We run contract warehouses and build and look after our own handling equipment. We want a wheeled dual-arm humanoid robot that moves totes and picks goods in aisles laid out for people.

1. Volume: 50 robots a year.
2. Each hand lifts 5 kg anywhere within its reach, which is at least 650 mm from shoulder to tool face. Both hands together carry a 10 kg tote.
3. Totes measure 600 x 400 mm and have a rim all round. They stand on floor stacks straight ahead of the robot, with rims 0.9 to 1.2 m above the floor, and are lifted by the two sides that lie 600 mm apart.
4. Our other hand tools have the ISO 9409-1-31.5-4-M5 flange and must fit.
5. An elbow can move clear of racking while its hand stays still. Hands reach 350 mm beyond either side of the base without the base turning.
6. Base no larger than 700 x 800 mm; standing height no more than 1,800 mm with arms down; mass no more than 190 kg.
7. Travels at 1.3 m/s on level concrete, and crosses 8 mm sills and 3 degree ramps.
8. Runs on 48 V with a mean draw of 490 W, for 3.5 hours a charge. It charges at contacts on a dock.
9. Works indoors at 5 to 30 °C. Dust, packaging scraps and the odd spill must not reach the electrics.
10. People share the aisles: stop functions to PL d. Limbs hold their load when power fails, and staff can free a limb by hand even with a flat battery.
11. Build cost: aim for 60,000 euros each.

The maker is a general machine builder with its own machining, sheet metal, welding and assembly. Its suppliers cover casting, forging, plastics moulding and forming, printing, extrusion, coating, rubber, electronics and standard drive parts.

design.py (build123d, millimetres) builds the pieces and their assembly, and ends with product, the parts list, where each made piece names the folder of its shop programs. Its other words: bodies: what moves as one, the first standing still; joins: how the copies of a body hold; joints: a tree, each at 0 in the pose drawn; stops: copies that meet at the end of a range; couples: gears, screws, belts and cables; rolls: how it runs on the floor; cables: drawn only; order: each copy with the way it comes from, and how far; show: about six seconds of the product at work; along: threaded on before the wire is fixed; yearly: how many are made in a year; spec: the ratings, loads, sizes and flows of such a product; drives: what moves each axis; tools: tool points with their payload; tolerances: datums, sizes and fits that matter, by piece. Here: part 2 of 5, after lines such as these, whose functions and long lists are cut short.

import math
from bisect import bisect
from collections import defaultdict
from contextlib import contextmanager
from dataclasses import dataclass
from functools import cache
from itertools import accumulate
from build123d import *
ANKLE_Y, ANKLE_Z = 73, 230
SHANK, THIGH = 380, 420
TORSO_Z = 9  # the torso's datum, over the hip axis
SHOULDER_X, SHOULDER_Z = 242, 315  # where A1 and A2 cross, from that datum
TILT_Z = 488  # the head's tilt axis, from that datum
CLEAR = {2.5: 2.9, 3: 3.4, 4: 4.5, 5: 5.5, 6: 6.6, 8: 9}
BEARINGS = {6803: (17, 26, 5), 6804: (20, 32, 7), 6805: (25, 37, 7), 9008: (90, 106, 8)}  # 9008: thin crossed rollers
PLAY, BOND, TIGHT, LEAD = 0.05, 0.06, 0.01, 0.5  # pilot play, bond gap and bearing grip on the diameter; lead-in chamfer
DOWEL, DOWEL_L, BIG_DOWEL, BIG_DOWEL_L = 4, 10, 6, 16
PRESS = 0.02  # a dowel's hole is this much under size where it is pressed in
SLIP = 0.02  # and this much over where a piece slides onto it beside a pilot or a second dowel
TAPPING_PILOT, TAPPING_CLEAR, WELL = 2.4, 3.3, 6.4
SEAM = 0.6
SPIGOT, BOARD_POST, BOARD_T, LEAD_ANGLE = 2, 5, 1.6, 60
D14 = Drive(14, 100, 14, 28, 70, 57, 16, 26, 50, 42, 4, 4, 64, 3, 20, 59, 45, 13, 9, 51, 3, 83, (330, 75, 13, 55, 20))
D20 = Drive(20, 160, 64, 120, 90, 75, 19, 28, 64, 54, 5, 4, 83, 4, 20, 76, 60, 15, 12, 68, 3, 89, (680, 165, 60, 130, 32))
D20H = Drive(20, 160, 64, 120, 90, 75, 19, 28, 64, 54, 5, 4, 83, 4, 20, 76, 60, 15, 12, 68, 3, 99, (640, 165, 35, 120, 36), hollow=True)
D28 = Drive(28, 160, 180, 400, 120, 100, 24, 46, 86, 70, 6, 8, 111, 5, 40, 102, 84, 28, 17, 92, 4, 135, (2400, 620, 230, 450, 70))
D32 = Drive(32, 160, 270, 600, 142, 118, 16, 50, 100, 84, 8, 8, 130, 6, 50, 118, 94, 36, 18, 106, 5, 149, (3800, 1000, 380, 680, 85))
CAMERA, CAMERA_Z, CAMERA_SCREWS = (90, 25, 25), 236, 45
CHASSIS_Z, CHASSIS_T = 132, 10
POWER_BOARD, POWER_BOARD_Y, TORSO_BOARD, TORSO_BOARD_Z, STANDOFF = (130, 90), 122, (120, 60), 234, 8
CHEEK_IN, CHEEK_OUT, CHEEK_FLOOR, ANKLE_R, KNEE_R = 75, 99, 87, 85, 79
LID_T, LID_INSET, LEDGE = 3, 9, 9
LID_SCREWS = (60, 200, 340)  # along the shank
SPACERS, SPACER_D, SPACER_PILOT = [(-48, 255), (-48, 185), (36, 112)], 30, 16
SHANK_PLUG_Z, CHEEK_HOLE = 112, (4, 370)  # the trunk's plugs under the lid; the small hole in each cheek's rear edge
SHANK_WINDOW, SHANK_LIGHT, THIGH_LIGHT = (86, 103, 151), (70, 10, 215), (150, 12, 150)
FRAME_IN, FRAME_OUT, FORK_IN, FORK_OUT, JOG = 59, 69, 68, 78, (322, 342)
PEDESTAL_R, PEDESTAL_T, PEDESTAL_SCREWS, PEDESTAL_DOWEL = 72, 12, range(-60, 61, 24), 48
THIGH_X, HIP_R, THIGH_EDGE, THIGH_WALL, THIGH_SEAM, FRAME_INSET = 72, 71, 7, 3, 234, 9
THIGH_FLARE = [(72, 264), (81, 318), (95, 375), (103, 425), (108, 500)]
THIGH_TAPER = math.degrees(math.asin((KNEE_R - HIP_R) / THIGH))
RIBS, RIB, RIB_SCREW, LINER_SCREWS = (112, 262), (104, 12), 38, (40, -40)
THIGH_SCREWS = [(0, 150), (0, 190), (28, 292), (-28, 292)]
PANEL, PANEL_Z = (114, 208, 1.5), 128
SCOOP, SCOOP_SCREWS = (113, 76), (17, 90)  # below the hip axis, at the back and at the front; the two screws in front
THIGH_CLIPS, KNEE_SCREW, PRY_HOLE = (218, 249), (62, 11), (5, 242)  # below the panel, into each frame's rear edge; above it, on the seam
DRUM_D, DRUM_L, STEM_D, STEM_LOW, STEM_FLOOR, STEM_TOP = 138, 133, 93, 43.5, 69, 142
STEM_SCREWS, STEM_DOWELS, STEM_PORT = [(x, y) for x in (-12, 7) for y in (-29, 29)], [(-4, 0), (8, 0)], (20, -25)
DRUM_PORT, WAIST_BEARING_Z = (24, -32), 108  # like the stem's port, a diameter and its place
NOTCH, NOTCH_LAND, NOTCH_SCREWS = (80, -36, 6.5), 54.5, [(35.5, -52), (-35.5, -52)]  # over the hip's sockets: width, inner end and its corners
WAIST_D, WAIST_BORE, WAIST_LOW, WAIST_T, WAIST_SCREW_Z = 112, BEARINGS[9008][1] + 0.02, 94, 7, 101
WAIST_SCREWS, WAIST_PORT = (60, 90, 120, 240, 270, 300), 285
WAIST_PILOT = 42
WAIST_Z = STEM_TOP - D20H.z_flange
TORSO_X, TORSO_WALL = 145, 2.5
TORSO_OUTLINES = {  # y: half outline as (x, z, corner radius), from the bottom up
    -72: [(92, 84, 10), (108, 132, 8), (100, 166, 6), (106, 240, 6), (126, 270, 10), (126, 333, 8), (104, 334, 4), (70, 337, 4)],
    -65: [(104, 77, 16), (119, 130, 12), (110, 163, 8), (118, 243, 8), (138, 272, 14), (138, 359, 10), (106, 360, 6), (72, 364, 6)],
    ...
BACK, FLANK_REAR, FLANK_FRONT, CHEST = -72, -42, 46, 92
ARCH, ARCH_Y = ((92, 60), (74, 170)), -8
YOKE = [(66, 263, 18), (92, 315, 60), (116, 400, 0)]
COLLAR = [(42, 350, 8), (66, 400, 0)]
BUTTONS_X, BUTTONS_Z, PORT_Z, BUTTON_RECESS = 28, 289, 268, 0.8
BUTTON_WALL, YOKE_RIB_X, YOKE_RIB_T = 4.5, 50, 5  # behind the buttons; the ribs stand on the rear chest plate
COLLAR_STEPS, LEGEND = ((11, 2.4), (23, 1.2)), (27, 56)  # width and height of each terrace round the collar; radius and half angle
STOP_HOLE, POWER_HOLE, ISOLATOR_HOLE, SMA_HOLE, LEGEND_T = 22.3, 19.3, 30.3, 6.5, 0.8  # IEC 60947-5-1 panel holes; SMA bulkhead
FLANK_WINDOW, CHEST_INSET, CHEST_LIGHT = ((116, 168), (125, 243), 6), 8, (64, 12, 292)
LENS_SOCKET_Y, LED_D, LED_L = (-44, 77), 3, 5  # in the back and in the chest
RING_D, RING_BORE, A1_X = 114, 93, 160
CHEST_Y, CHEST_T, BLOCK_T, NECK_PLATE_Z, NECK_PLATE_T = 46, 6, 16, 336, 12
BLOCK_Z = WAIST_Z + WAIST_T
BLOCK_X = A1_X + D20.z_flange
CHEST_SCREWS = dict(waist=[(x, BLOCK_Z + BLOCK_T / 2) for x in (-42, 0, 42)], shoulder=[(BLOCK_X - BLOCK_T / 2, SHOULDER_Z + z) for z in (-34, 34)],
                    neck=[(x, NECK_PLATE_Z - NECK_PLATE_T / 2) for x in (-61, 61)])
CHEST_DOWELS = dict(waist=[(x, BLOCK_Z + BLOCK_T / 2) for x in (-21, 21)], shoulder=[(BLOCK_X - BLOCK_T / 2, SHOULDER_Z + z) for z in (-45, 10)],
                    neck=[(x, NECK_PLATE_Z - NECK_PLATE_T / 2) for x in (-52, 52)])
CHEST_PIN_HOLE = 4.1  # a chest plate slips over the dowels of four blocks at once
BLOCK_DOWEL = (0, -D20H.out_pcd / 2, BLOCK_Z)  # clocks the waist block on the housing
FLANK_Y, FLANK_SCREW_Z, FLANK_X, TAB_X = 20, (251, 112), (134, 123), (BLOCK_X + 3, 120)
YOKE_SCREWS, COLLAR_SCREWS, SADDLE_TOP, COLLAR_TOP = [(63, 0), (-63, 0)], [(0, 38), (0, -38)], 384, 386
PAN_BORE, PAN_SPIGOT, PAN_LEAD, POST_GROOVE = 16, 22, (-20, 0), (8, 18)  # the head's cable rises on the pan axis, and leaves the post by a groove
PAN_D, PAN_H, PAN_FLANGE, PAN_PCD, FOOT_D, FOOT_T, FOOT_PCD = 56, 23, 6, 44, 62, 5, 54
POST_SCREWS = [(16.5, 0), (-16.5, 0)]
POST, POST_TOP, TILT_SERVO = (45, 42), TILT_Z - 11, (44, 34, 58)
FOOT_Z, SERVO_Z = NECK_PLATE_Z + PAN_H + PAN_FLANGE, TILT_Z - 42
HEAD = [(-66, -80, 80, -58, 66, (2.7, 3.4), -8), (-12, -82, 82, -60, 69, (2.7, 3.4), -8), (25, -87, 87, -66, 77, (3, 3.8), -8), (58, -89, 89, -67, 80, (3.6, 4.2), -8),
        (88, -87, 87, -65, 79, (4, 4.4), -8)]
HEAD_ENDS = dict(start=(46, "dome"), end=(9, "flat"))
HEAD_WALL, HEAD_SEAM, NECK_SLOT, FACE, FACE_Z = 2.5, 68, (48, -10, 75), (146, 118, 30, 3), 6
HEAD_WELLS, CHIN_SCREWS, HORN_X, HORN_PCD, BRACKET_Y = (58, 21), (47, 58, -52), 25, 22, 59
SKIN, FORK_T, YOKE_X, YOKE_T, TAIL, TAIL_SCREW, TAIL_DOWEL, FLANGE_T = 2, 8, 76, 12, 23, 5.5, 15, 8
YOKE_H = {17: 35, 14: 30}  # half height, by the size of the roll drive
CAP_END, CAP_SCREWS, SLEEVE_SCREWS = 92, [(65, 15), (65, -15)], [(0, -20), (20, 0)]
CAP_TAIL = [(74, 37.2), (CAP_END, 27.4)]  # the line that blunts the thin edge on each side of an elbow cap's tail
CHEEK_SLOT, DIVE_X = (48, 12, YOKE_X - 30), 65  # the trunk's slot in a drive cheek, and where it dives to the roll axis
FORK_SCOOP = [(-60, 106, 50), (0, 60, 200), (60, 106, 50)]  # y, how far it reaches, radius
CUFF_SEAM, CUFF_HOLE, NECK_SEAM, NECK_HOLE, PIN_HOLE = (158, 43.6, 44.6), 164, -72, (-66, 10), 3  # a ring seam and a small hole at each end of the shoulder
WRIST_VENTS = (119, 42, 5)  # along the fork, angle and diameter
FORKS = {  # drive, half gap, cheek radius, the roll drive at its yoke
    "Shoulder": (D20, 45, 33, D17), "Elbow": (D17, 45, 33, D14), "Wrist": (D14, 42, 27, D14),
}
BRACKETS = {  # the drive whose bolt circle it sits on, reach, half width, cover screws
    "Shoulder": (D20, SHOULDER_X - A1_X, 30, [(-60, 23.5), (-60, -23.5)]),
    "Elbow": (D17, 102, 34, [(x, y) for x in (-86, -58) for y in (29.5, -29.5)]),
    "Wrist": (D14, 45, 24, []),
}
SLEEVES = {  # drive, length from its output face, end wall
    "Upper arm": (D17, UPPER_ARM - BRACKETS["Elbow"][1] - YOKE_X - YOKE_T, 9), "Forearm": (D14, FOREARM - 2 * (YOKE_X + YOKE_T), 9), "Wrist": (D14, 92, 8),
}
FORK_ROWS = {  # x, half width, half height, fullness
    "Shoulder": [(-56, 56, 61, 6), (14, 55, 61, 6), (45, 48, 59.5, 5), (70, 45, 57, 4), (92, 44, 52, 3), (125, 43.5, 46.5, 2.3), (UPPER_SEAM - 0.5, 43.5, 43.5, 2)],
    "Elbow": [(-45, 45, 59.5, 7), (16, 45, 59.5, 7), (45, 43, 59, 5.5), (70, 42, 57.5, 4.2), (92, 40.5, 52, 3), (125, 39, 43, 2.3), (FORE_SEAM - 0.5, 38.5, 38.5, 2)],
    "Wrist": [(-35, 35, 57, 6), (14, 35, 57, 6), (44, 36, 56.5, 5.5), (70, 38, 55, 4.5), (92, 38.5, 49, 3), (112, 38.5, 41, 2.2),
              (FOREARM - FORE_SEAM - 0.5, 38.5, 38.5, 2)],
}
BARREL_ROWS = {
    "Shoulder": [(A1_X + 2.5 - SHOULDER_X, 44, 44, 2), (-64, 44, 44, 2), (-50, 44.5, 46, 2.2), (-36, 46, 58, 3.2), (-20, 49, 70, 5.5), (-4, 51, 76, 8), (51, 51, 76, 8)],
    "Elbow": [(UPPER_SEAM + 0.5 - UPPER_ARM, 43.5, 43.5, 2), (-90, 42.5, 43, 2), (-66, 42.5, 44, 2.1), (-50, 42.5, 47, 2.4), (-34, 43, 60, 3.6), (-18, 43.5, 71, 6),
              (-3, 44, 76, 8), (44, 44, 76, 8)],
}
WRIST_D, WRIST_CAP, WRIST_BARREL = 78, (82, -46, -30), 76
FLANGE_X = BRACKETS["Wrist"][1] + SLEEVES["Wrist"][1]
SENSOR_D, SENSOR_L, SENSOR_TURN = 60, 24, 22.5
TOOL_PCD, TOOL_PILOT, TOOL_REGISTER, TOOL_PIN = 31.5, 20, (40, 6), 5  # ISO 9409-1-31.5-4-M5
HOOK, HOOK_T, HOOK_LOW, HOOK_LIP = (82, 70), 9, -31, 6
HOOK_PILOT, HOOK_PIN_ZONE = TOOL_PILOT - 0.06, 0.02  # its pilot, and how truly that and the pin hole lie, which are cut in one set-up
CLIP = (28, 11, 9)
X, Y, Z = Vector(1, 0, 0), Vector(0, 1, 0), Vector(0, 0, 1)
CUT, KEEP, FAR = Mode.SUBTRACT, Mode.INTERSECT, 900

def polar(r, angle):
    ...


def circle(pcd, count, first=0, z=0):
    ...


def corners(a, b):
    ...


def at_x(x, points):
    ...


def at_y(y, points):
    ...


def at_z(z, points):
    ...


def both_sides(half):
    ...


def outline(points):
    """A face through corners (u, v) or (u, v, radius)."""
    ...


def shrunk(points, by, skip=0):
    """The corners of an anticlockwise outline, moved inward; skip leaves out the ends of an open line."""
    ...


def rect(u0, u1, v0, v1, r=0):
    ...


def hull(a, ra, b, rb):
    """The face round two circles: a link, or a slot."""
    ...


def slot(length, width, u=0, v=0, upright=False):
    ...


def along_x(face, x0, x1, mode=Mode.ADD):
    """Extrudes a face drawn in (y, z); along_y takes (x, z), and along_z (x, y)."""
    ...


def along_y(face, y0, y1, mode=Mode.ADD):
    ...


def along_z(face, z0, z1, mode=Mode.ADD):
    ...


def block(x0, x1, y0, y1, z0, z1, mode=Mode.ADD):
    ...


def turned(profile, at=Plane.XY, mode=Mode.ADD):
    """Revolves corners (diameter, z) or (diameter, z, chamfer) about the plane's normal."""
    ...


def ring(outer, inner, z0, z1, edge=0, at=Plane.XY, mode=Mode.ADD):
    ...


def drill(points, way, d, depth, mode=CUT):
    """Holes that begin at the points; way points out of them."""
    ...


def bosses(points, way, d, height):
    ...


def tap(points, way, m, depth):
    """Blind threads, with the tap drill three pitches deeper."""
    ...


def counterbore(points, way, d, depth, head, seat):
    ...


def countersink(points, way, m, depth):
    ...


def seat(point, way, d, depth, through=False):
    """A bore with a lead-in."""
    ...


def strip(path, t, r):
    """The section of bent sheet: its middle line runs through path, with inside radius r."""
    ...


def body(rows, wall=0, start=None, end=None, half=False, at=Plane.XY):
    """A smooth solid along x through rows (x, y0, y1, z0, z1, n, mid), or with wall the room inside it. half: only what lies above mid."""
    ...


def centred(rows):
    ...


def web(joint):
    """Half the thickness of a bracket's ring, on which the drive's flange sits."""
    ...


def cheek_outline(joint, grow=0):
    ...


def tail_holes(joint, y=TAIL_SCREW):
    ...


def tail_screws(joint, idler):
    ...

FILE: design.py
def make_fork_cheek(joint, idler=False):
    """One side of a fork: on the drive's output, or on the bearing round its stub"""
    d, gap, r, roll = FORKS[joint]
    top, end, high = gap + FORK_T, YOKE_X + YOKE_T + 1, YOKE_H[roll.size]
    with BuildPart() as part:
        for face in cheek_outline(joint):
            along_z(face, 0, top)
        along_y(outline([(-r - 1, gap), (YOKE_X - 20, gap), (YOKE_X - 20, high - 2), (YOKE_X, high - 2), (YOKE_X, high), (end, high), (end, high + FORK_T),
                         (YOKE_X, high + FORK_T),
                         (YOKE_X, top - 4), (YOKE_X - 5, top - 4), (YOKE_X - 5, top), (-r - 1, top)]), -FAR, FAR, KEEP)
        with BuildPart(mode=CUT):
            block(-FAR, FAR, -FAR, FAR, 0, gap)
            drill([(YOKE_X + 25.5, 0, gap)], Z, 80, gap)
        if idler:
            _, seat_d, seat_l = BEARINGS[d.idler]
            seat((0, 0, gap), -Z, seat_d, seat_l)
            drill([(0, 0, top)], Z, seat_d - 3, FORK_T)
        else:
            seat((0, 0, gap), -Z, d.pilot, FORK_T)
            drill(d.outputs(top), Z, CLEAR[d.out_m], FORK_T)
            drill(d.dowel(top), Z, DOWEL + SLIP, FORK_T)
            along_z(slot(*CHEEK_SLOT), 0, top, CUT)
            drill(tail_holes(joint, TAIL_DOWEL), Z, BIG_DOWEL, FORK_T)  # H7 on m6 dowels, which take the torque into the yoke without play
        drill(tail_screws(joint, idler), Z, CLEAR[5], FORK_T)
        tap(at_z(top, CAP_SCREWS), Z, 3, 7)
    return part.part


@cache
def fork_body(joint, wall):
    rows = centred(FORK_ROWS[joint])
    return body(rows, wall, start=(-rows[0][0], "z"))


def fork_scoop(joint, wall):
    """The hollow between a fork's cheeks that the barrel and its neck swing in."""
    gap, sections = FORKS[joint][1] + 1, []
    for y, reach, r in FORK_SCOOP:
        x = reach + wall * (1.5 if y else 1)
        low, high = ((x - r + math.sqrt(r * r - gap * gap), y, z) for z in (-gap, gap))
        sections.append(Wire([Edge.make_three_point_arc(low, (x, y, 0), high), *Wire.make_polygon([high, (-70, y, gap), (-70, y, -gap), low], close=False).edges()]))
    return Solid.make_loft(sections)


def ring_seam(x, wide, high):
    """A groove round a cover that is an ellipse of these half sizes there."""
    floor = Face(Wire(Edge.make_ellipse(wide - SEAM, high - SEAM)))
    along_x(Face(Wire.make_circle(high + 6), [floor.outer_wire()]), x - SEAM / 2, x + SEAM / 2, CUT)


def make_fork_shell(joint):
    """Covers a fork's yoke and the roll drive behind it."""
    gap = FORKS[joint][1]
    with BuildPart() as part:
        add(fork_body(joint, 0))
        with BuildPart(mode=CUT):
            add(fork_body(joint, SKIN))
            add(fork_scoop(joint, SKIN), mode=CUT)
            drill(at_x(YOKE_X, SLEEVE_SCREWS), X, WELL + 3.2, 40)
        for s in (1, -1):
            block(-FAR, CAP_END, -FAR, FAR, s * gap, s * FAR, CUT)
        add(fork_scoop(joint, 0), mode=CUT)
        along_x(slot(24, 10, 0, gap, upright=True), 30, YOKE_X - 11, CUT)
        counterbore(at_x(0, SLEEVE_SCREWS), -X, CLEAR[3], YOKE_X, WELL, YOKE_X - 3)
        if joint == "Shoulder":
            ring_seam(*CUFF_SEAM)
            drill([(CUFF_HOLE, -50, 0)], -Y, PIN_HOLE, 12)
        if joint == "Wrist":
            x, angle, d = WRIST_VENTS
            for a in (angle, -angle):
                drill([(x, *polar(48, a))], (0, *polar(1, a)), d, 14)
    return part.part


def make_fork_cap(joint):
    """Covers one cheek of a fork."""
    gap = FORKS[joint][1]
    top = gap + FORK_T
    with BuildPart() as part:
        add(fork_body(joint, 0))
        block(-FAR, CAP_END - 0.1, -FAR, FAR, gap + 0.1, FAR, KEEP)
        with BuildPart(mode=CUT):
            add(fork_body(joint, SKIN))
            with BuildPart(mode=CUT):
                block(-FAR, YOKE_X - 2, -FAR, FAR, -FAR, gap + SKIN)
                for face in cheek_outline(joint, 0.5):
                    along_z(face, 0, FAR, CUT)
            drill(at_z(top, CAP_SCREWS), -Z, 10, 15)
        counterbore(at_z(top + 12, CAP_SCREWS), Z, CLEAR[3], 13, WELL, 10)
        if joint == "Elbow":
            for s in (1, -1):
                along_z(outline([(x, s * y) for x, y in [*CAP_TAIL, (CAP_END, CAP_TAIL[0][1])]]), gap, top, CUT)
    return part.part


SCREWED = {"Shoulder": 1, "Elbow": -1}  # from above or from below


def make_barrel_shell(joint, side):
    """Half the cover of a pitch drive and of the neck that leads to it."""
    d, gap = FORKS[joint][:2]
    rows, top, h, screws = centred(BARREL_ROWS[joint]), gap - 0.6, web(joint), [p for p in BRACKETS[joint][3] if p[1] > 0]
    end, s = (rows[-1][0], "z"), SCREWED[joint]
    with BuildPart() as part:
        add(body(rows, end=end))
        block(-FAR, FAR, 0.05, FAR, -top, top, KEEP)
        with BuildPart(mode=CUT):
            add(body(rows, SKIN, end=end))
            block(-FAR, FAR, -FAR, FAR, SKIN - top, top - SKIN, KEEP)
            drill(at_z(s * h, screws), -Z * s, WELL + 3.4, gap)
        drill([(0, 0, gap)], Z, d.od + 1, 2 * gap)
        counterbore(at_z(s * gap, screws), Z * s, CLEAR[3], gap, WELL, gap - h - 3)
        if joint == "Shoulder":
            ring_seam(NECK_SEAM, rows[0][2], rows[0][4])
            drill([(NECK_HOLE[0], 50, NECK_HOLE[1])], Y, PIN_HOLE, 12)
        if side < 0:
            mirror(about=Plane.XZ, mode=Mode.REPLACE)
    return part.part


WRIST_SCREW = (BRACKETS["Wrist"][1] + SLEEVES["Wrist"][2] / 2, D14.body / 2 + 2.5, 0)


def make_wrist_shell():
    """Half the cover of the last two drives: a barrel, crossed by a tube with a round cap at its back."""
    cap, back, neck = WRIST_CAP
    gap, end, (x, y, _) = FORKS["Wrist"][1], FLANGE_X - 1, WRIST_SCREW
    with BuildPart() as part:
        turned([(0, back), (cap - 22, back), (cap - 8, back + 2.5), (cap - 2, back + 6), (cap, back + 10), (cap, neck, 1), (WRIST_D, neck), (WRIST_D, end, 2),
                (0, end)], Plane.YZ)
        ring(WRIST_BARREL, 0, -gap + 0.6, gap - 0.6, 1)
        with BuildPart(mode=CUT):
            turned([(0, back + SKIN), (cap - 23, back + SKIN), (WRIST_D - 2 * SKIN, back + 9), (WRIST_D - 2 * SKIN, end - SKIN), (SENSOR_D + 2, end - SKIN),
                    (SENSOR_D + 2, end + 1), (0, end + 1)], Plane.YZ)
            ring(WRIST_BARREL - 2 * SKIN, 0, -gap - 1, gap + 1)
            drill([(x, y, 0)], -Y, 10, 10)
        block(-FAR, FAR, -FAR, 0.05, -FAR, FAR, CUT)
        counterbore([(x, gap, 0)], Y, CLEAR[3], 12, WELL, gap - y - 3)
    return part.part


def tool_threads():
    return circle(TOOL_PCD, 4, 45 - SENSOR_TURN, SENSOR_L)


def make_force_sensor():
    register, high = TOOL_REGISTER
    with BuildPart() as part:
        turned([(10, 0, LEAD), (SENSOR_D, 0, LEAD), (SENSOR_D, SENSOR_L - high, LEAD), (register, SENSOR_L - high), (register, SENSOR_L, LEAD), (10, SENSOR_L)])
        drill([(0, 0, 0)], -Z, D14.pilot, 3)
        drill([(0, 0, SENSOR_L)], Z, TOOL_PILOT, 4)
        counterbore(D14.outputs(SENSOR_L), Z, CLEAR[4], SENSOR_L, 7.5, SENSOR_L - FORK_T)
        drill(D14.dowel(), -Z, DOWEL, 6)
        drill(tool_threads(), Z, 5, 9)
        drill([(*polar(TOOL_PCD / 2, 90 - SENSOR_TURN), SENSOR_L)], Z, TOOL_PIN, 6)
    return part.part


def make_hook():
    """Goes under the rim of a tote."""
    length, wide = HOOK
    tongue = HOOK_LOW + HOOK_T
    with BuildPart() as part:
        along_x(outline(both_sides([(wide / 2, HOOK_LOW, 0), (wide / 2, 12, 10), (16, 28, 10)])), 0, HOOK_T)
        block(0, length, -wide / 2, wide / 2, HOOK_LOW, tongue)
        block(length - 7, length, -wide / 2, wide / 2, tongue, tongue + HOOK_LIP)
        turned([(0, 0), (HOOK_PILOT, 0), (HOOK_PILOT, -SPIGOT), (0, -SPIGOT)], Plane.YZ)
        drill(at_x(HOOK_T, circle(TOOL_PCD, 4, 45)), X, CLEAR[5], HOOK_T)
        drill([(HOOK_T, 0, TOOL_PCD / 2)], X, TOOL_PIN - PRESS, HOOK_T)
    return part.part


def make_hook_pad():
    with BuildPart() as part:
        along_z(rect(-24, 24, -HOOK[1] / 2 + 3, HOOK[1] / 2 - 3, 4), 0, 2)
    return part.part


def make_cable_clip():
    length, wide, high = CLIP
    with BuildPart() as part:
        along_z(slot(length, wide), 0, 1.5)
        for x, s in ((-8, 1), (8, -1)):
            along_x(outline([(s * u, v, r) for u, v, r in [(-5, 1, 0), (-3.4, 1, 0), (-3.4, high - 1.6, 2), (3, high - 1.6, 0), (3, high - 3, 0), (4.6, high - 3, 0),
                    (4.6, high, 1.5), (-5, high, 3.6)]]), x - 2.5, x + 2.5)
    return part.part


# ================================================================ leg
def turn_to_x(points, x):
    """A drive's hole pattern as it lies on a leg link: its windows look along -z."""
    return [(x, -p[1], p[0]) for p in points]


def port_slots(way):
    """Make room for the plugs of an ankle or knee drive, whose windows look up (1) or down."""
    for s in (1, -1):
        along_x(hull(*(v for r in (40, 70) for v in (polar(r, way * 90 + s * D32.port_spread), 10))), 0, FAR, CUT)


def make_pedestal(driven):
    """Stands on the chassis and holds the ankle drive, by its flange or round its end cup"""
    low, x0 = CHASSIS_Z - ANKLE_Z, FRAME_IN
    with BuildPart() as part:
        along_x(hull((0, 0), PEDESTAL_R, (0, 2 * low), PEDESTAL_R), x0, x0 + PEDESTAL_T)
        block(-FAR, FAR, -FAR, FAR, -FAR, low, CUT)
        seat((x0, 0, 0), -X, D32.body, PEDESTAL_T, through=True)
        if driven:
            drill(turn_to_x(D32.mounts(), x0), -X, D32.mount_m, PEDESTAL_T)
        else:
            port_slots(-1)
        tap([(x0 + PEDESTAL_T / 2, y, low) for y in PEDESTAL_SCREWS], -Z, 6, 12)
        drill([(x0 + PEDESTAL_T / 2, PEDESTAL_DOWEL, low)], -Z, BIG_DOWEL, BIG_DOWEL_L / 2 + 2)
    return part.part


def shank_outline(inset=0):
    return hull((0, 0), ANKLE_R - inset, (0, SHANK), KNEE_R - inset)


def lid_screws():
    return [(s * (ANKLE_R + (KNEE_R - ANKLE_R) * z / SHANK - LID_INSET - LEDGE / 2 - 0.5), z) for z in LID_SCREWS for s in (1, -1)]


def make_shank_cheek(driven):
    """Bolts to the outputs of ankle and knee, or carries their idler bearings."""
    ledge, floor = CHEEK_OUT - LID_T, CHEEK_FLOOR - CHEEK_IN
    flip = 1 if driven else -1
    spacers = [(flip * y, z) for y, z in SPACERS]
    with BuildPart() as part:
        along_x(shank_outline(), CHEEK_IN, CHEEK_OUT)
        chamfer(part.faces().sort_by(Axis.X)[-1].edges(), 4)
        along_x(shank_outline(LID_INSET), ledge, CHEEK_OUT, CUT)
        along_x(shank_outline(LID_INSET + LEDGE), CHEEK_FLOOR, ledge, CUT)
        tap(at_x(ledge, lid_screws()), X, 3, 7)
        for z in (0, SHANK):
            if driven:
                seat((CHEEK_IN, 0, z), -X, D32.pilot, floor)
                drill([(x, y, v + z) for x, y, v in turn_to_x(D32.outputs(), CHEEK_IN)], -X, CLEAR[8], floor)
                drill([(x, y, v + z) for x, y, v in turn_to_x(D32.dowel(), CHEEK_IN)], -X, DOWEL + SLIP, floor)
            else:
                _, seat_d, seat_l = BEARINGS[D32.idler]
                seat((CHEEK_IN, 0, z), -X, seat_d, seat_l)
                drill([(CHEEK_IN, 0, z)], -X, seat_d - 3, floor)
        for point in at_x(CHEEK_IN, spacers):
            seat(point, -X, SPACER_PILOT, 3)
        drill(at_x(CHEEK_IN, spacers), -X, CLEAR[8], floor)
        d, z = CHEEK_HOLE
        drill([(CHEEK_FLOOR - d / 2, -flip * (KNEE_R + 1), z)], -Y * flip, d, 6)
    return part.part


def make_shank_lid():
    length, wide, z = SHANK_LIGHT
    with BuildPart() as part:
        along_x(shank_outline(LID_INSET + 0.5), CHEEK_OUT - LID_T, CHEEK_OUT)
        along_x(slot(length, wide, 0, z, upright=True), 0, FAR, CUT)
        countersink(at_x(CHEEK_OUT, lid_screws()), X, 3, LID_T)
    return part.part


def make_shank_spacer():
    end = CHEEK_IN + 2.5
    with BuildPart() as part:
        turned([(0, end), (SPACER_PILOT - PLAY, end, LEAD), (SPACER_PILOT - PLAY, CHEEK_IN), (SPACER_D, CHEEK_IN, LEAD), (SPACER_D, -CHEEK_IN, LEAD),
                (SPACER_PILOT - PLAY, -CHEEK_IN), (SPACER_PILOT - PLAY, -end, LEAD), (0, -end)])
        for s in (1, -1):
            tap([(0, 0, s * end)], Z * s, 8, 18)
    return part.part


COVER_TOP, COVER_WALL, COVER_BLEND = SHANK - KNEE_R - 2, 3, 10
COVER_SIDE = [(-ANKLE_R + 1.3, 52, 0), (0, PEDESTAL_R + 18, 0), (ANKLE_R - 1.3, 30, 0), (ANKLE_R - 2.5, 122, 25), (-42, COVER_TOP, 4), (-KNEE_R - 0.6, COVER_TOP, 8)]


def flap_place():
    """Inside the shank cover's window."""
    low, high = (Vector(0, *COVER_SIDE[k][:2]) for k in (0, -1))
    up = (high - low).normalized()
    return Plane(low + up * (sum(SHANK_WINDOW[1:]) / 2 - low.Z), x_dir=-X, z_dir=up.cross(X)).offset(COVER_WALL).location


def make_port_flap():
    """Shuts the service window"""
    wide, low, high = SHANK_WINDOW
    with BuildPart() as part:
        along_z(rect(-wide / 2 - 8, wide / 2 + 8, (low - high) / 2 - 8, (high - low) / 2 + 8, 4), 0, 2)
    return part.part


def make_shank_cover():
    """A wedge between the cheeks, on the three spacers: its front slopes away from the folded thigh."""
    side, half, wall = COVER_SIDE, CHEEK_IN - 0.2, COVER_WALL
    room = shrunk(side, wall)
    wide, low, high = SHANK_WINDOW
    with BuildPart() as part:
        along_x(outline(side), -half, half)
        with BuildPart():  # its top blends into the cheeks
            (front, top, _), (rear, *_) = side[-2:]
            along_x(outline([(rear, top - 10), (front - 2, top - 10), (front - 2, top + COVER_BLEND), (rear, top + COVER_BLEND)]), -half, half)
            along_y(rect(1.2 - half, half - 1.2, top, FAR, COVER_BLEND - 1), -FAR, FAR, CUT)
            block(COVER_BLEND + 1 - half, half - COVER_BLEND - 1, -FAR, FAR, 0, FAR, CUT)
        along_x(outline([room[0], (room[0][0], 0), (room[2][0], 0), *room[3:]]), wall - half, half - wall, CUT)
        along_x(Face(Wire.make_circle(PEDESTAL_R + 8)), -FAR, FAR, CUT)
        drill(at_x(half, SPACERS), X, SPACER_D + 0.6, 2 * half)
        block(-wide / 2, wide / 2, -FAR, -60, low, high, CUT)
    return part.part


def thigh_outline(inset=0):
    return hull((0, 0), KNEE_R - inset, (0, THIGH), HIP_R - inset)


def knee_screw(s, inset=0):
    """Its place on the thigh's front (s = 1) or rear face, or so far under it, and its way."""
    face = thigh_face(s, KNEE_SCREW[1])
    return [face.origin + X * KNEE_SCREW[0] - face.z_dir * inset], face.z_dir


def make_thigh_frame(driven):
    """Runs from the knee drive's case to the hip, where it steps out round the drum"""
    thick = FORK_OUT - FORK_IN
    with BuildPart() as part:
        along_x(thigh_outline(FRAME_INSET), FRAME_IN, FORK_OUT)
        block(FRAME_OUT, FAR, -FAR, FAR, -FAR, JOG[0], CUT)
        block(0, FORK_IN, -FAR, FAR, JOG[1], FAR, CUT)
        seat((FRAME_IN, 0, 0), -X, D32.body, FRAME_OUT - FRAME_IN)
        for y in (30, -30):
            along_x(rect(y - 17, y + 17, RIBS[0] + 20, RIBS[1] - 20, 12), 0, FAR, CUT)
        if driven:
            drill(turn_to_x(D32.mounts(), FRAME_IN), -X, D32.mount_m, 20)
            seat((FORK_IN, 0, THIGH), -X, D28.pilot, thick)
            drill([(x, y, z + THIGH) for x, y, z in turn_to_x(D28.outputs(), FORK_IN)], -X, CLEAR[6], thick)
            drill([(x, y, z + THIGH) for x, y, z in turn_to_x(D28.dowel(), FORK_IN)], -X, DOWEL + SLIP, thick)
            along_x(slot(76, 15, 0, JOG[0] + 4, upright=True), 0, FAR, CUT)
        else:
            _, seat_d, seat_l = BEARINGS[D28.idler]
            seat((FORK_IN, 0, THIGH), -X, seat_d, seat_l)
            drill([(FORK_IN, 0, THIGH)], -X, seat_d - 3, thick)
            port_slots(1)
        countersink([(FRAME_OUT, y, z) for z in RIBS for y in (RIB_SCREW, 0, -RIB_SCREW)], X, 6, 20)
        drill(at_x(FRAME_OUT, THIGH_SCREWS), X, 3, 20)
        tap(*knee_screw(-1 if driven else 1, FRAME_INSET), 3, 8)
    return part.part


def make_thigh_rib():
    deep, thick = RIB
    with BuildPart() as part:
        along_z(rect(-FRAME_IN, FRAME_IN, -deep / 2, deep / 2, 2), -thick / 2, thick / 2)
        along_z(rect(-40, 40, -28, 28, 12), -thick, thick, CUT)
        for s in (1, -1):
            tap([(s * FRAME_IN, y, 0) for y in (RIB_SCREW, 0, -RIB_SCREW)], X * s, 6, 11)
        drill([(0, y, thick / 2) for y in LINER_SCREWS], Z, 3, thick)
    return part.part


@cache
def thigh_body(inset):
    """The right half of the thigh, or of the room in it."""
    flare = [(x - inset, z) for x, z in THIGH_FLARE]
    with BuildPart() as part:
        along_x(thigh_outline(inset), -10, FAR)
        with BuildSketch() as front:
            with BuildLine():
                Spline(*flare, tangents=((0, 1), (0.05, 1)))
                Polyline(flare[-1], (-10, flare[-1][1]), (-10, -100), (flare[0][0], -100), flare[0])
            make_face()
        along_y(front.face(), -FAR, FAR, KEEP)
        sides = [f for f in part.faces() if f.center().X > 50 and f.normal_at().X > 0.8]
        rim = [e for f in sides for e in f.edges() if e.length < 100 and e.geom_type != GeomType.LINE or abs(e.center().Y) > 1 or e.geom_type != GeomType.LINE]
        chamfer(rim, THIGH_EDGE - 0.586 * inset)
    return part.part


def thigh_face(s, z):
    """The front (s = 1) or rear face of the thigh at z: its own z points out, and its y up the thigh."""
    lean = math.radians(THIGH_TAPER)
    return Plane((0, s * (KNEE_R / math.cos(lean) - z * math.tan(lean)), z), x_dir=(-s, 0, 0), z_dir=(0, s * math.cos(lean), math.sin(lean)))


PANEL_SCREWS, SCOOP_FACE = corners(PANEL[0] - 12, PANEL[1] - 12), thigh_face(1, THIGH - SCOOP_SCREWS[1])


def make_knee_shell(side):
    """The lower part of the thigh's cover, right (1) or left."""
    back, front = thigh_face(-1, PANEL_Z), thigh_face(1, THIGH_LIGHT[2])
    screws = [back.from_local_coords(p) for p in PANEL_SCREWS if p[0] > 0]
    with BuildPart() as part:
        add(thigh_body(0))
        add(thigh_body(THIGH_WALL), mode=CUT)
        block(0, FAR, -FAR, FAR, -FAR, THIGH_SEAM - 0.2, KEEP)
        drill([(THIGH_X, 0, 0)], X, D32.nose + 2, 10)
        extrude(back.offset(1) * rect(-44, 44, -88, 88, 8), -6, dir=back.z_dir, mode=CUT)
        drill([p - back.z_dir for p in screws], back.z_dir, 8, 7, Mode.ADD)
        drill(screws, back.z_dir, TAPPING_PILOT, 9)
        extrude(front.offset(1) * slot(*THIGH_LIGHT[:2], upright=True), -6, dir=front.z_dir, mode=CUT)
        countersink(at_x(THIGH_X, [p for p in THIGH_SCREWS if p[1] < THIGH_SEAM]), X, 3, 4)
        with BuildPart():
            bosses(*knee_screw(-1, FRAME_INSET), 8, FRAME_INSET - 2)
            block(0, FRAME_IN + 0.3, -FAR, FAR, -FAR, FAR, CUT)
        drill(*knee_screw(-1, -1), CLEAR[3], FRAME_INSET + 2)
        if side < 0:
            mirror(about=Plane.YZ, mode=Mode.REPLACE)
    return part.part


def make_hip_shell(side):
    """The upper part, which flares into the fork round the drum; the scoop is deeper at the back, for squatting."""
    screws = [p for p in THIGH_SCREWS if p[1] > THIGH_SEAM]
    with BuildPart() as part:
        add(thigh_body(0))
        with BuildPart(mode=CUT):
            add(thigh_body(THIGH_WALL))
            drill(at_x(FRAME_OUT, screws), -X, 10, 20)
        block(0, FAR, -FAR, FAR, THIGH_SEAM + 0.2, FAR, KEEP)
        for y0, y1, low in ((-FAR, 0, THIGH - SCOOP[0]), (0, FAR, THIGH - SCOOP[1])):
            along_y(outline(both_sides([(45, low, 14), (FORK_IN, THIGH - 42, 60), (FORK_IN, FAR, 0)])), y0, y1, CUT)
        counterbore(at_x(FRAME_OUT + 20, screws), X, CLEAR[3], 21, WELL, 17)
        drill([SCOOP_FACE.from_local_coords((-SCOOP_SCREWS[0], 0))], SCOOP_FACE.z_dir, TAPPING_CLEAR, THIGH_WALL)
        back = thigh_face(-1, PRY_HOLE[1]).offset(1)
        drill([back.origin], back.z_dir, PRY_HOLE[0], THIGH_WALL + 2)
        if side < 0:
            mirror(about=Plane.YZ, mode=Mode.REPLACE)
    return part.part

def make_hip_liner():
    """The floor of the scoop, screwed to the upper rib and to both hip shells."""
    z, half = RIBS[1] + RIB[1] / 2, FRAME_IN - 0.5
    path = [(-68, THIGH - SCOOP[0] - 4), (-26, THIGH - SCOOP[0] - 4), (26, THIGH - 66), (68, THIGH - SCOOP[1] - 4)]
    with BuildPart() as part:
        along_x(strip(path, 2.5, 10), -half, half)
        with BuildPart():
            bosses([(0, y, z) for y in LINER_SCREWS], Z, 11, THIGH)
            along_x(outline([(-FAR, 0), (FAR, 0), *path[::-1]]), -half, half, KEEP)
        x, inside = SCOOP_SCREWS[0], SCOOP_FACE.offset(-THIGH_WALL)
        for s in (1, -1):
            extrude(inside * rect(s * x - 5, s * x + 5, -5, 11), -10, dir=inside.z_dir)
            drill([inside.from_local_coords((s * x, 0))], inside.z_dir, TAPPING_PILOT, 9)
        counterbore([(0, y, THIGH) for y in LINER_SCREWS], Z, CLEAR[3], THIGH, WELL, THIGH - z - 3)
    return part.part


def make_thigh_panel():
    wide, length, thick = PANEL
    with BuildPart() as part:
        along_z(rect(-wide / 2, wide / 2, -length / 2, length / 2, 3), 0, thick)
        drill(at_z(thick, PANEL_SCREWS), Z, CLEAR[3], thick)
    return part.part


def make_light_bar(length, wide):
    """Its lens stands in a slot of this size."""
    with BuildPart() as part:
        along_z(slot(length - 0.2, wide - 0.2, upright=True), -5, 0.5)
    return part.part


DRUM_SEAT = FORK_IN + D28.z_flange
STEM_SEAT = 59.5


def notch_outline(grow=0):
    wide, end, r = NOTCH
    return rect(-wide / 2 - grow, wide / 2 + grow, -DRUM_L, end + grow, r + grow)


def make_hip_drum():
    """Turned about its own z, which lies along the hip axis; the stem stands on its +x side, and a notch in its front opens on the drive's sockets."""
    end, step = DRUM_L / 2, DRUM_PORT[1] + DRUM_PORT[0] / 2 + 1
    with BuildPart() as part:
        turned([(DRUM_D - 14, end, LEAD), (DRUM_D, end, 1.5), (DRUM_D, -end, 1.5), (DRUM_D - 16, -end, LEAD), (DRUM_D - 16, step),
                (D28.body, step, LEAD), (D28.body, DRUM_SEAT, LEAD), (DRUM_D - 14, DRUM_SEAT)])
        tap(D28.mounts(DRUM_SEAT), Z, D28.mount_m, 11)
        points = [(STEM_SEAT, -y, x) for x, y in STEM_SCREWS]
        drill(points, -X, 10, 10)
        drill(points, X, 6, 28)
        drill([(DRUM_D / 2, 0, x) for x, _ in STEM_DOWELS], X, BIG_DOWEL - PRESS, BIG_DOWEL_L / 2 + 1)
        drill([(DRUM_D / 2, 0, DRUM_PORT[1])], X, DRUM_PORT[0], 12)
        for z in (56, -56):
            drill([(0, DRUM_D / 2, z)], Y, 5, 12)
        along_y(notch_outline(), -FAR, -NOTCH_LAND, CUT)
        drill(at_y(-NOTCH_LAND, NOTCH_SCREWS), -Y, 3, 12)
    return part.part


COVER_SEAT = NOTCH_LAND + 2.4


def make_hip_cover():
    """Shuts the drum's notch flush, over the plugs and the slack of the waist's lead"""
    half = math.floor(math.sqrt((DRUM_D / 2 - 8) ** 2 - NOTCH_LAND ** 2))
    with BuildPart() as part:
        turned([(0, -DRUM_L / 2), (DRUM_D, -DRUM_L / 2, 1.5), (DRUM_D, 0), (0, 0)])
        along_y(notch_outline(-0.3), -FAR, -NOTCH_LAND, KEEP)
        with BuildPart(mode=CUT):
            ring(DRUM_D - 5, 0, -DRUM_L, 0)
            block(-half, half, -FAR, FAR, -FAR, FAR, KEEP)
        countersink(at_y(-COVER_SEAT, NOTCH_SCREWS), -Y, 3, 4)
        drill(at_y(-COVER_SEAT, NOTCH_SCREWS), Y, 6.8, 10)
    return part.part


def make_waist_stem():
    """Holds the waist drive, and round it the crossed roller bearing that takes the torso's tilt."""
    seat_d = BEARINGS[9008][0] + 2 * TIGHT
    with BuildPart() as part:
        turned([(0, STEM_LOW), (STEM_D, STEM_LOW), (STEM_D, WAIST_BEARING_Z), (seat_d, WAIST_BEARING_Z), (seat_d, STEM_TOP, LEAD), (D20H.body, STEM_TOP, LEAD),
                (D20H.body, STEM_FLOOR), (0, STEM_FLOOR)])
        drill([(FAR, 0, -TORSO_Z)], X, DRUM_D, 2 * FAR)
        tap(circle(D20H.mount_pcd, 6, 90, STEM_TOP), Z, D20H.mount_m, 7)
        drill(at_z(STEM_FLOOR, STEM_SCREWS), Z, CLEAR[6], 30)
        drill(at_z(STEM_FLOOR, STEM_DOWELS), Z, BIG_DOWEL + SLIP, 30)
        drill([(STEM_PORT[1], 0, STEM_FLOOR)], Z, STEM_PORT[0], 30)
    return part.part


def waist_screw(angle, d=WAIST_D):
    return [(*polar(d / 2, angle), WAIST_SCREW_Z)], (*polar(1, angle), 0)


def make_waist_housing():
    """Turns with the torso, and reaches down over the waist drive to the bearing on the stem, whose outer ring slides in it."""
    with BuildPart() as part:
        turned([(D20H.pilot, BLOCK_Z + SPIGOT, LEAD), (WAIST_PILOT - PLAY, BLOCK_Z + SPIGOT, LEAD), (WAIST_PILOT - PLAY, BLOCK_Z), (WAIST_D, BLOCK_Z, 2),
                (WAIST_D, WAIST_LOW, LEAD), (WAIST_BORE, WAIST_LOW, LEAD), (WAIST_BORE, WAIST_Z), (D20H.pilot, WAIST_Z, LEAD)])
        drill(D20H.outputs(BLOCK_Z), Z, CLEAR[5], WAIST_T)
        drill(D20H.dowel(BLOCK_Z), Z, DOWEL + SLIP, WAIST_T)
        drill([BLOCK_DOWEL], Z, DOWEL - PRESS, WAIST_T)
        for angle in WAIST_SCREWS:
            countersink(*waist_screw(angle), 3, 6)
        drill(*waist_screw(WAIST_PORT), 5, 6)
    return part.part


def make_waist_ring():
    """Narrows the gap between housing and stem, and keeps dust out"""
    with BuildPart() as part:
        ring(round(WAIST_BORE) - 0.1, STEM_D + 0.4, WAIST_LOW + 1, 2 * WAIST_SCREW_Z - WAIST_LOW - 1, LEAD)
        for angle in WAIST_SCREWS:
            drill(*waist_screw(angle), 3, 12)
    return part.part


# ================================================================ torso
def chest_holes(name):
    """A block's threads and dowel holes for both chest plates."""
    for s in (1, -1):
        tap(at_y(s * CHEST_Y, CHEST_SCREWS[name]), Y * s, 6, 12)
        drill(at_y(s * CHEST_Y, CHEST_DOWELS[name]), Y * s, DOWEL - PRESS, DOWEL_L / 2 + 1)


def make_waist_block():
    top = BLOCK_Z + BLOCK_T
    with BuildPart() as part:
        along_z(rect(-52, 52, -CHEST_Y, CHEST_Y, 3), BLOCK_Z, top)
        seat((0, 0, BLOCK_Z), -Z, WAIST_PILOT, BLOCK_T, through=True)
        drill(D20H.outputs(top), Z, CLEAR[5], BLOCK_T)
        drill([BLOCK_DOWEL], -Z, DOWEL + SLIP, DOWEL_L / 2 + 1)
        chest_holes("waist")
    return part.part


def make_shoulder_block():
    """Holds the first drive of an arm"""
    x0 = BLOCK_X - BLOCK_T
    with BuildPart() as part:
        along_x(rect(-CHEST_Y, CHEST_Y, FLANK_SCREW_Z[0] - 8, SHOULDER_Z + 47, 3), x0, BLOCK_X)
        seat((BLOCK_X, 0, SHOULDER_Z), X, D20.body, BLOCK_T, through=True)
        drill([(x, y, z + SHOULDER_Z) for x, y, z in turn_to_x(D20.mounts(), BLOCK_X)], X, D20.mount_m, BLOCK_T)
        drill([(BLOCK_X, y, FLANK_SCREW_Z[0]) for y in (FLANK_Y, -FLANK_Y)], X, 4, BLOCK_T)
        chest_holes("shoulder")
    return part.part


def make_neck_plate():
    with BuildPart() as part:
        along_z(rect(-68, 68, -CHEST_Y, CHEST_Y, 3), NECK_PLATE_Z - NECK_PLATE_T, NECK_PLATE_Z)
        drill(circle(PAN_PCD, 4, 45, NECK_PLATE_Z), Z, CLEAR[3], NECK_PLATE_T)
        drill([(0, 0, NECK_PLATE_Z)], Z, PAN_BORE, NECK_PLATE_T)
        drill([(*PAN_LEAD, NECK_PLATE_Z)], Z, 10, NECK_PLATE_T)
        drill(at_z(NECK_PLATE_Z, YOKE_SCREWS + COLLAR_SCREWS), Z, 3, NECK_PLATE_T)
        chest_holes("neck")
    return part.part


CHEST_HOLES, CHEST_PINS = (at["waist"] + at["neck"] + both_sides(at["shoulder"]) for at in (CHEST_SCREWS, CHEST_DOWELS))
TORSO_BOARD_HOLES = [(x, z + TORSO_BOARD_Z) for x, z in corners(TORSO_BOARD[0] - 8, TORSO_BOARD[1] - 8)]
FAN, FAN_SCREWS = (80, 262), [(16, 16), (-16, -16)]


def make_chest_plate():
    """The front and the back of the torso's frame"""
    with BuildPart() as part:
        along_y(outline(both_sides([(54, BLOCK_Z, 3), (68, 205, 20), (BLOCK_X + 1, 266, 10), (BLOCK_X + 1, SHOULDER_Z + 44, 4), (100, SHOULDER_Z + 44, 6),
                                    (76, NECK_PLATE_Z + 3, 10), (46, NECK_PLATE_Z + 3, 3), (46, 270, 8)])), CHEST_Y, CHEST_Y + CHEST_T)
        along_y(rect(-30, 30, 204, 252, 8), 0, FAR, CUT)
        drill([(s * FAN[0], CHEST_Y + CHEST_T, FAN[1]) for s in (1, -1)], Y, 30, CHEST_T)
        drill(at_y(CHEST_Y + CHEST_T, CHEST_HOLES), Y, CLEAR[6], CHEST_T)
        drill(at_y(CHEST_Y + CHEST_T, CHEST_PINS), Y, CHEST_PIN_HOLE, CHEST_T)
        drill(at_y(CHEST_Y + CHEST_T, TORSO_BOARD_HOLES), Y, CLEAR[3], CHEST_T)
        drill(at_y(CHEST_Y + CHEST_T, [(FAN[0] + x, FAN[1] + z) for x, z in FAN_SCREWS]), Y, 3, CHEST_T)
    return part.part


def torso_body(inset):
    """The torso's shape, or the room in it: a faceted back, straight flanks and a rounded chest."""
    places = [y + inset * (y == BACK) - inset * (y == CHEST) + 0.6 * inset * (BACK < y < FLANK_REAR) - 0.6 * inset * (FLANK_FRONT < y < CHEST) for y in TORSO_OUTLINES]
    wires = [Plane.XZ.offset(-y) * outline(shrunk(both_sides(half), inset)).outer_wire() for y, half in zip(places, TORSO_OUTLINES.values())]
    return Solid.make_loft(wires, ruled=True)


def arch(grow):
    """The recess in the back that the thigh folds into."""
    (x0, z0), (x1, z1) = ARCH
    with BuildPart() as part:
        along_y(outline(both_sides([(x0 + grow, z0, 0), (x1 + grow, z1 + grow, 8 + grow)])), BACK - 5, ARCH_Y + grow)
        along_x(outline([(BACK - 6, z1 + 1.4 * grow + 4), (BACK + 12, z1 + 1.4 * grow - 4), (ARCH_Y + 8, 112 + 1.4 * grow), (ARCH_Y + 8, FAR), (BACK - 6, FAR)]),
                -FAR, FAR, CUT)
    return part.part


@cache
def torso_skin():
    with BuildPart() as part:
        add(torso_body(0))
        add(arch(0), mode=CUT)
        with BuildPart(mode=CUT):
            add(torso_body(TORSO_WALL))
            add(arch(TORSO_WALL), mode=CUT)
        turned([(0, 0), (STEM_D + 6, 0), (STEM_D + 6, WAIST_LOW - 4), (WAIST_D + 4, WAIST_LOW - 4), (WAIST_D + 4, BLOCK_Z), (0, BLOCK_Z)], mode=CUT)
        along_z(rect(-24, 18, -64, -40, 4), WAIST_LOW, BLOCK_Z, CUT)
        drill([(FAR, 0, SHOULDER_Z)], X, RING_BORE + 4, 2 * FAR)
    return part.part


def zone(half, grow=0):
    return outline(shrunk(both_sides(half), -grow))


FLANK_ZONE = (100, SHOULDER_Z)


def flank_window(s, front, grow=0):
    (x0, z0), (x1, z1), wide = FLANK_WINDOW
    return hull((s * (x0 - CHEST_INSET * front), z0), wide / 2 + grow, (s * (x1 - CHEST_INSET * front), z1), wide / 2 + grow)


def lens_socket(s, front):
    """The mouth of the socket for a lens's LED"""
    (x0, z0), (x1, z1), _ = FLANK_WINDOW
    return s * ((x0 + x1) / 2 - CHEST_INSET * front), LENS_SOCKET_Y[front], (z0 + z1) / 2


def make_torso_shell(side):
    """The chest (1) or the back, with four tabs that reach under the flanks."""
    edge = FLANK_FRONT if side > 0 else FLANK_REAR
    with BuildPart() as part:
        add(torso_skin())
        block(-FAR, FAR, side * 0.1, side * FAR, 0, FAR, KEEP)
        along_y(zone(YOKE, 0.2), -FAR, FAR, CUT)
        for s in (1, -1):
            block(s * (FLANK_ZONE[0] - 0.2), s * FAR, 0, edge + side * 0.4, 0, FLANK_ZONE[1] + 0.2, CUT)
            along_y(flank_window(s, side > 0), -FAR, FAR, CUT)
            for z, x, thick, wall in zip(FLANK_SCREW_Z, TAB_X, (3, 7), FLANK_X):
                block(s * (x - thick), s * x, side * (FLANK_Y - 6), edge + side * 3.4, z - 6, z + 6)
                block(s * (x - thick), s * (wall - 1), edge + side * 0.4, edge + side * 3.4, z - 6, z + 6)
                drill([(s * x, side * FLANK_Y, z)], X * s, CLEAR[4] if thick < 5 else TAPPING_PILOT, thick)
    return part.part


def make_torso_flank(side):
    with BuildPart() as part:
        add(torso_skin())
        block(FLANK_ZONE[0], FAR, FLANK_REAR + 0.2, FLANK_FRONT - 0.2, 0, FLANK_ZONE[1] - 20, KEEP)
        drill([(FAR, 0, SHOULDER_Z)], X, RING_D + 0.6, FAR)  # it comes off past the shoulder ring
        for z, x, wall, d in zip(FLANK_SCREW_Z, TAB_X, FLANK_X, (CLEAR[4], TAPPING_CLEAR)):
            points = [(x, y, z) for y in (FLANK_Y, -FLANK_Y)]
            bosses(points, X, 11, wall - x)
            counterbore([(x + 15, y, z) for _, y, _ in points], X, d, 16, d + 3.6, 13)
        if side < 0:
            mirror(about=Plane.YZ, mode=Mode.REPLACE)
    return part.part


def screw_wells(points):
    """Reach from the shoulders down to the neck plate."""
    bosses(at_z(NECK_PLATE_Z, points), Z, WELL + 3.2, SADDLE_TOP - 1 - NECK_PLATE_Z)
    counterbore(at_z(FAR, points), Z, CLEAR[3], FAR - NECK_PLATE_Z + 1, WELL, FAR - NECK_PLATE_Z - 3)


def make_torso_yoke():
    """The grey saddle over the shoulders, with the back's buttons and the chest's light."""
    length, wide, z = CHEST_LIGHT
    with BuildPart() as part:
        add(torso_skin())
        along_y(zone(YOKE), -FAR, FAR, KEEP)
        for width, height in COLLAR_STEPS:
            with BuildPart():
                add(torso_body(-height))
                add(torso_body(height / 2), mode=CUT)
                along_y(zone(COLLAR, width), -FAR, FAR, KEEP)
        plate, span, half = -CHEST_Y - CHEST_T - 0.2, YOKE_RIB_X + YOKE_RIB_T / 2, YOKE_RIB_T / 2
        block(-span, span, BACK + 1, BACK + BUTTON_WALL, PORT_Z + 5, BUTTONS_Z + 26)
        block(-span, span, BACK + 1, plate, BUTTONS_Z + 22, BUTTONS_Z + 26)
        for x in (-YOKE_RIB_X, 0, YOKE_RIB_X):
            block(x - half, x + half, BACK + 1, plate, PORT_Z - 4, BUTTONS_Z + 26)
        along_y(zone(COLLAR, 0.2), -FAR, FAR, CUT)
        screw_wells(YOKE_SCREWS)
        along_y(slot(2 * BUTTONS_X + 44, 34, 0, BUTTONS_Z), BACK - 1, BACK + BUTTON_RECESS, CUT)
        along_y(Pos(BUTTONS_X, BUTTONS_Z) * legend_fan(0.3), BACK - 1, BACK + BUTTON_RECESS, CUT)
        drill([(BUTTONS_X, BACK, BUTTONS_Z)], -Y, STOP_HOLE, 5)
        drill([(-BUTTONS_X, BACK, BUTTONS_Z)], -Y, POWER_HOLE, 5)
        along_y(slot(20, 7, -BUTTONS_X, PORT_Z), BACK - 1, BACK + 5, CUT)
        along_y(slot(length, wide, 0, z), CHEST - 5, CHEST + 1, CUT)
    return part.part


def make_collar():
    with BuildPart() as part:
        add(torso_skin())
        along_y(zone(COLLAR), -FAR, FAR, KEEP)
        turned([(0, SADDLE_TOP - 2), (76, SADDLE_TOP - 2), (76, SADDLE_TOP), (70, COLLAR_TOP), (0, COLLAR_TOP)])
        screw_wells(COLLAR_SCREWS)
        drill([(0, 0, COLLAR_TOP)], Z, 58, 17)
    return part.part


def make_shoulder_ring():
    """Covers the first drive's flange and the joint of the shells; the shells and the arm shut it in."""
    with BuildPart() as part:
        turned([(RING_BORE, TORSO_X - 2.5), (RING_BORE + 3.8, TORSO_X - 2.5, LEAD), (RING_BORE + 3.8, TORSO_X), (RING_D, TORSO_X), (RING_D, A1_X - 4),
                (RING_D - 18, A1_X + 2), (D20.nose + 2, A1_X + 2), (D20.nose + 2, A1_X - 1), (RING_BORE, A1_X - 4)])
    return part.part


def make_flank_light(s, front):
    """A lens behind one of the narrow windows."""
    out = Y if front else -Y
    with BuildPart() as part:
        along_y(flank_window(s, front, -0.1), *((0, FAR) if front else (-FAR, 0)))
        add(torso_body(TORSO_WALL + 1.5), mode=CUT)
        bosses([lens_socket(s, front)], out, LED_D + 2.4, 12)
        add(torso_body(0.3), mode=KEEP)
        drill([lens_socket(s, front)], -out, LED_D + 0.2, LED_L)
    return part.part


def make_panel_button(d, head, high, deep):
    """The panel's face is z = 0."""
    with BuildPart() as part:
        turned([(0, high), (head - 8, high), (head, high - 3), (head, high - 8), (d + 2, high - 9), (d + 2, 0), (d, 0), (d, -deep), (0, -deep)]
               if high > 9 else [(0, high), (head, high, 1), (head, 0), (d, 0), (d, -deep), (0, -deep)])
    return part.part


def legend_fan(grow=0):
    r, half = LEGEND[0] + grow, LEGEND[1] + 3 * grow
    return Face(Wire([Edge.make_line((0, 0), polar(r, -half)), Edge.make_three_point_arc(polar(r, -half), (r, 0), polar(r, half)), Edge.make_line(polar(r, half), (0, 0))]))


def make_stop_legend():
    with BuildPart() as part:
        ring(27, 0, 0, LEGEND_T)
        along_z(legend_fan(), 0, LEGEND_T)
        drill([(0, 0, 1)], Z, STOP_HOLE, 2)
    return part.part


def make_service_port():
    with BuildPart() as part:
        along_z(slot(19.8, 6.8), -10, 0.5)
        along_z(slot(9, 3.2), -6, 1, CUT)
    return part.part


def make_fan():
    with BuildPart() as part:
        along_z(rect(-20, 20, -20, 20, 3), 0, 10)
        ring(37, 20, 1.5, 11, mode=CUT)
        drill(circle(28, 6, 0, 2), Z, 7, 3)
        drill(at_z(10, FAN_SCREWS), Z, CLEAR[3], 10)
    return part.part


def make_board(size, pegs=()):
    with BuildPart() as part:
        along_z(rect(-size[0] / 2, size[0] / 2, -size[1] / 2, size[1] / 2), 0, BOARD_T)
        drill(at_z(BOARD_T, corners(size[0] - 8, size[1] - 8)), Z, 3.2, BOARD_T)
        for point in at_z(BOARD_T, pegs):
            drill([point], Z, 1.8, BOARD_T)
    return part.part


# ================================================================ neck and head
def make_pan_servo():
    with BuildPart() as part:
        ring(PAN_D, PAN_BORE + 1, 0, PAN_H, 1)
        drill([(0, 0, PAN_H)], Z, 30.2, 6)
        drill(circle(PAN_PCD, 4, 45), -Z, 3, 9)
    return part.part


def make_pan_flange():
    top = PAN_H + PAN_FLANGE
    with BuildPart() as part:
        turned([(PAN_BORE, PAN_H - 5.8), (30, PAN_H - 5.8), (30, PAN_H + 0.3), (FOOT_D, PAN_H + 0.3), (FOOT_D, top), (PAN_SPIGOT - PLAY, top),
                (PAN_SPIGOT - PLAY, top + SPIGOT, LEAD), (PAN_BORE, top + SPIGOT, 1)])
        drill(foot_screws(top), Z, 3, PAN_FLANGE)
    return part.part


def foot_screws(z):
    return [(*polar(FOOT_PCD / 2, a), z) for a in (0, 90, 180, 270)]


SERVO_SCREWS = [(x, SERVO_Z + z) for x, z in ((12, 10), (-12, 10), (0, 23))]


def make_neck_foot():
    with BuildPart() as part:
        ring(FOOT_D, PAN_SPIGOT, FOOT_Z, FOOT_Z + FOOT_T)
        drill(foot_screws(FOOT_Z), -Z, CLEAR[3], FOOT_T)
        countersink(at_z(FOOT_Z, POST_SCREWS), -Z, 4, FOOT_T)
    return part.part


def make_neck_post():
    wide, deep = POST
    with BuildPart() as part:
        along_z(rect(-wide / 2, wide / 2, -deep / 2, deep / 2, 9), FOOT_Z + FOOT_T, POST_TOP)
        block(-FAR, FAR, -TILT_SERVO[1] / 2 - 0.1, TILT_SERVO[1] / 2, SERVO_Z, FAR, CUT)
        for s in (1, -1):
            block(s * (wide / 2 - 2.5), s * FAR, -FAR, FAR, SERVO_Z, FAR, CUT)
        groove, high = POST_GROOVE
        along_z(rect(-groove / 2, groove / 2, -deep, PAN_BORE / 2, 3.6), FOOT_Z, FOOT_Z + FOOT_T + high, CUT)
        tap(at_z(FOOT_Z + FOOT_T, POST_SCREWS), -Z, 4, 9)
        drill(at_y(deep / 2, SERVO_SCREWS), Y, CLEAR[3], 6)
    return part.part


def make_tilt_servo():
    wide, deep, high = TILT_SERVO
    with BuildPart() as part:
        along_x(outline([(-deep / 2, SERVO_Z, 2), (deep / 2, SERVO_Z, 2), (deep / 2, SERVO_Z + high, 8), (-deep / 2, SERVO_Z + high, 8)]), -wide / 2, wide / 2)
        drill([(wide / 2, 0, TILT_Z)], X, 28.2, 5)
        drill(at_y(deep / 2, SERVO_SCREWS), Y, 3, 6)
    return part.part


def make_tilt_horn():
    with BuildPart() as part:
        ring(28, 0, TILT_SERVO[0] / 2 - 4.8, HORN_X, at=Plane.YZ)
        drill(at_x(HORN_X, circle(HORN_PCD, 4, 45)), X, 3, 6)
    return part.part


BRACKET_T, BRACKET_Z = 3, (-18, 53)
BRACKET_PATH = [(HORN_X + BRACKET_T / 2, -18), (HORN_X + BRACKET_T / 2, BRACKET_Y - BRACKET_T / 2), (-44, BRACKET_Y - BRACKET_T / 2)]
HEAD_CAMERA, FACE_LEAD = (-8, 46), (29, FACE_Z - 4)  # the camera stands close behind the face, above its lit ring
HEAD_CAMERA_SCREWS, FACE_SCREWS = [(HEAD_CAMERA[0] + s * CAMERA_SCREWS / 2, HEAD_CAMERA[1]) for s in (1, -1)], [(10, -8), (-34, -8)]


def make_head_bracket():
    """Carries the camera and the front shell on the tilt servo's horn"""
    with BuildPart() as part:
        along_z(strip(BRACKET_PATH, BRACKET_T, BRACKET_T), *BRACKET_Z)
        drill(at_x(HORN_X, circle(HORN_PCD, 4, 45)), -X, CLEAR[3], BRACKET_T)
        drill(at_y(BRACKET_Y, HEAD_CAMERA_SCREWS + FACE_SCREWS), Y, CLEAR[3], BRACKET_T)
    return part.part


@cache
def head_body(wall):
    return body(HEAD, wall, **HEAD_ENDS, at=Plane((0, 0, 0), x_dir=Y, z_dir=Z))


def neck_slot():
    wide, top, front = NECK_SLOT
    along_y(rect(-wide / 2, wide / 2, -FAR, top, 7), -FAR, front, CUT)


WELL_Y, CHIN_WAY = -22, Vector(0, *polar(1, 210))
WELL_POINTS = [(s * HEAD_WELLS[0], WELL_Y, HEAD_WELLS[1]) for s in (1, -1)]
CHIN_POINTS = [(s * CHIN_SCREWS[0], *CHIN_SCREWS[1:]) for s in (1, -1)]
EAR_LIGHT = (34, 10, 44)


def make_head_shell():
    """The back of the head, slotted for the neck."""
    with BuildPart() as part:
        add(head_body(0))
        with BuildPart(mode=CUT):
            add(head_body(HEAD_WALL))
            drill(WELL_POINTS, Y, 12.5, 60)
            drill(CHIN_POINTS, -CHIN_WAY, 10.5, 45)
        block(-FAR, FAR, HEAD_SEAM - 0.3, FAR, -FAR, FAR, CUT)
        neck_slot()
        counterbore([(x, y - 60, z) for x, y, z in WELL_POINTS], -Y, TAPPING_CLEAR, 61, 9, 57)
        counterbore([Vector(p) + CHIN_WAY * 50 for p in CHIN_POINTS], CHIN_WAY, TAPPING_CLEAR, 51, WELL, 47)
        along_x(slot(*EAR_LIGHT[:2], EAR_LIGHT[2], 2), -FAR, FAR, CUT)
    return part.part


def face_outline(grow=0):
    wide, high, r, _ = FACE
    return rect(-wide / 2 - grow, wide / 2 + grow, FACE_Z - high / 2 - grow, FACE_Z + high / 2 + grow, r + grow)


def make_head_bezel():
    front = HEAD[-1][0]
    floor = front - FACE[3]
    with BuildPart() as part:
        add(head_body(0))
        with BuildPart(mode=CUT):
            add(head_body(HEAD_WALL))
            along_y(face_outline(2.5), floor - 2.5, FAR, CUT)
        block(-FAR, FAR, -FAR, HEAD_SEAM + 0.3, -FAR, FAR, CUT)
        neck_slot()
        along_y(face_outline(0.2), floor, FAR, CUT)
        along_y(slot(CAMERA[0] + 1, CAMERA[1] + 1, *HEAD_CAMERA), floor - 4, FAR, CUT)
        drill(at_y(floor, [FACE_LEAD]), Y, 6, 4)
        bosses(WELL_POINTS, Y, 9, floor - 1 - WELL_Y)
        bosses(at_y(BRACKET_Y, FACE_SCREWS), Y, 10, floor - 1 - BRACKET_Y)
        with BuildPart():
            bosses(CHIN_POINTS, -CHIN_WAY, 9, 40)
            block(-FAR, FAR, floor - 1, FAR, -FAR, FAR, CUT)
        drill(WELL_POINTS + at_y(BRACKET_Y, FACE_SCREWS), -Y, TAPPING_PILOT, 9)
        drill(CHIN_POINTS, CHIN_WAY, TAPPING_PILOT, 9)
    return part.part
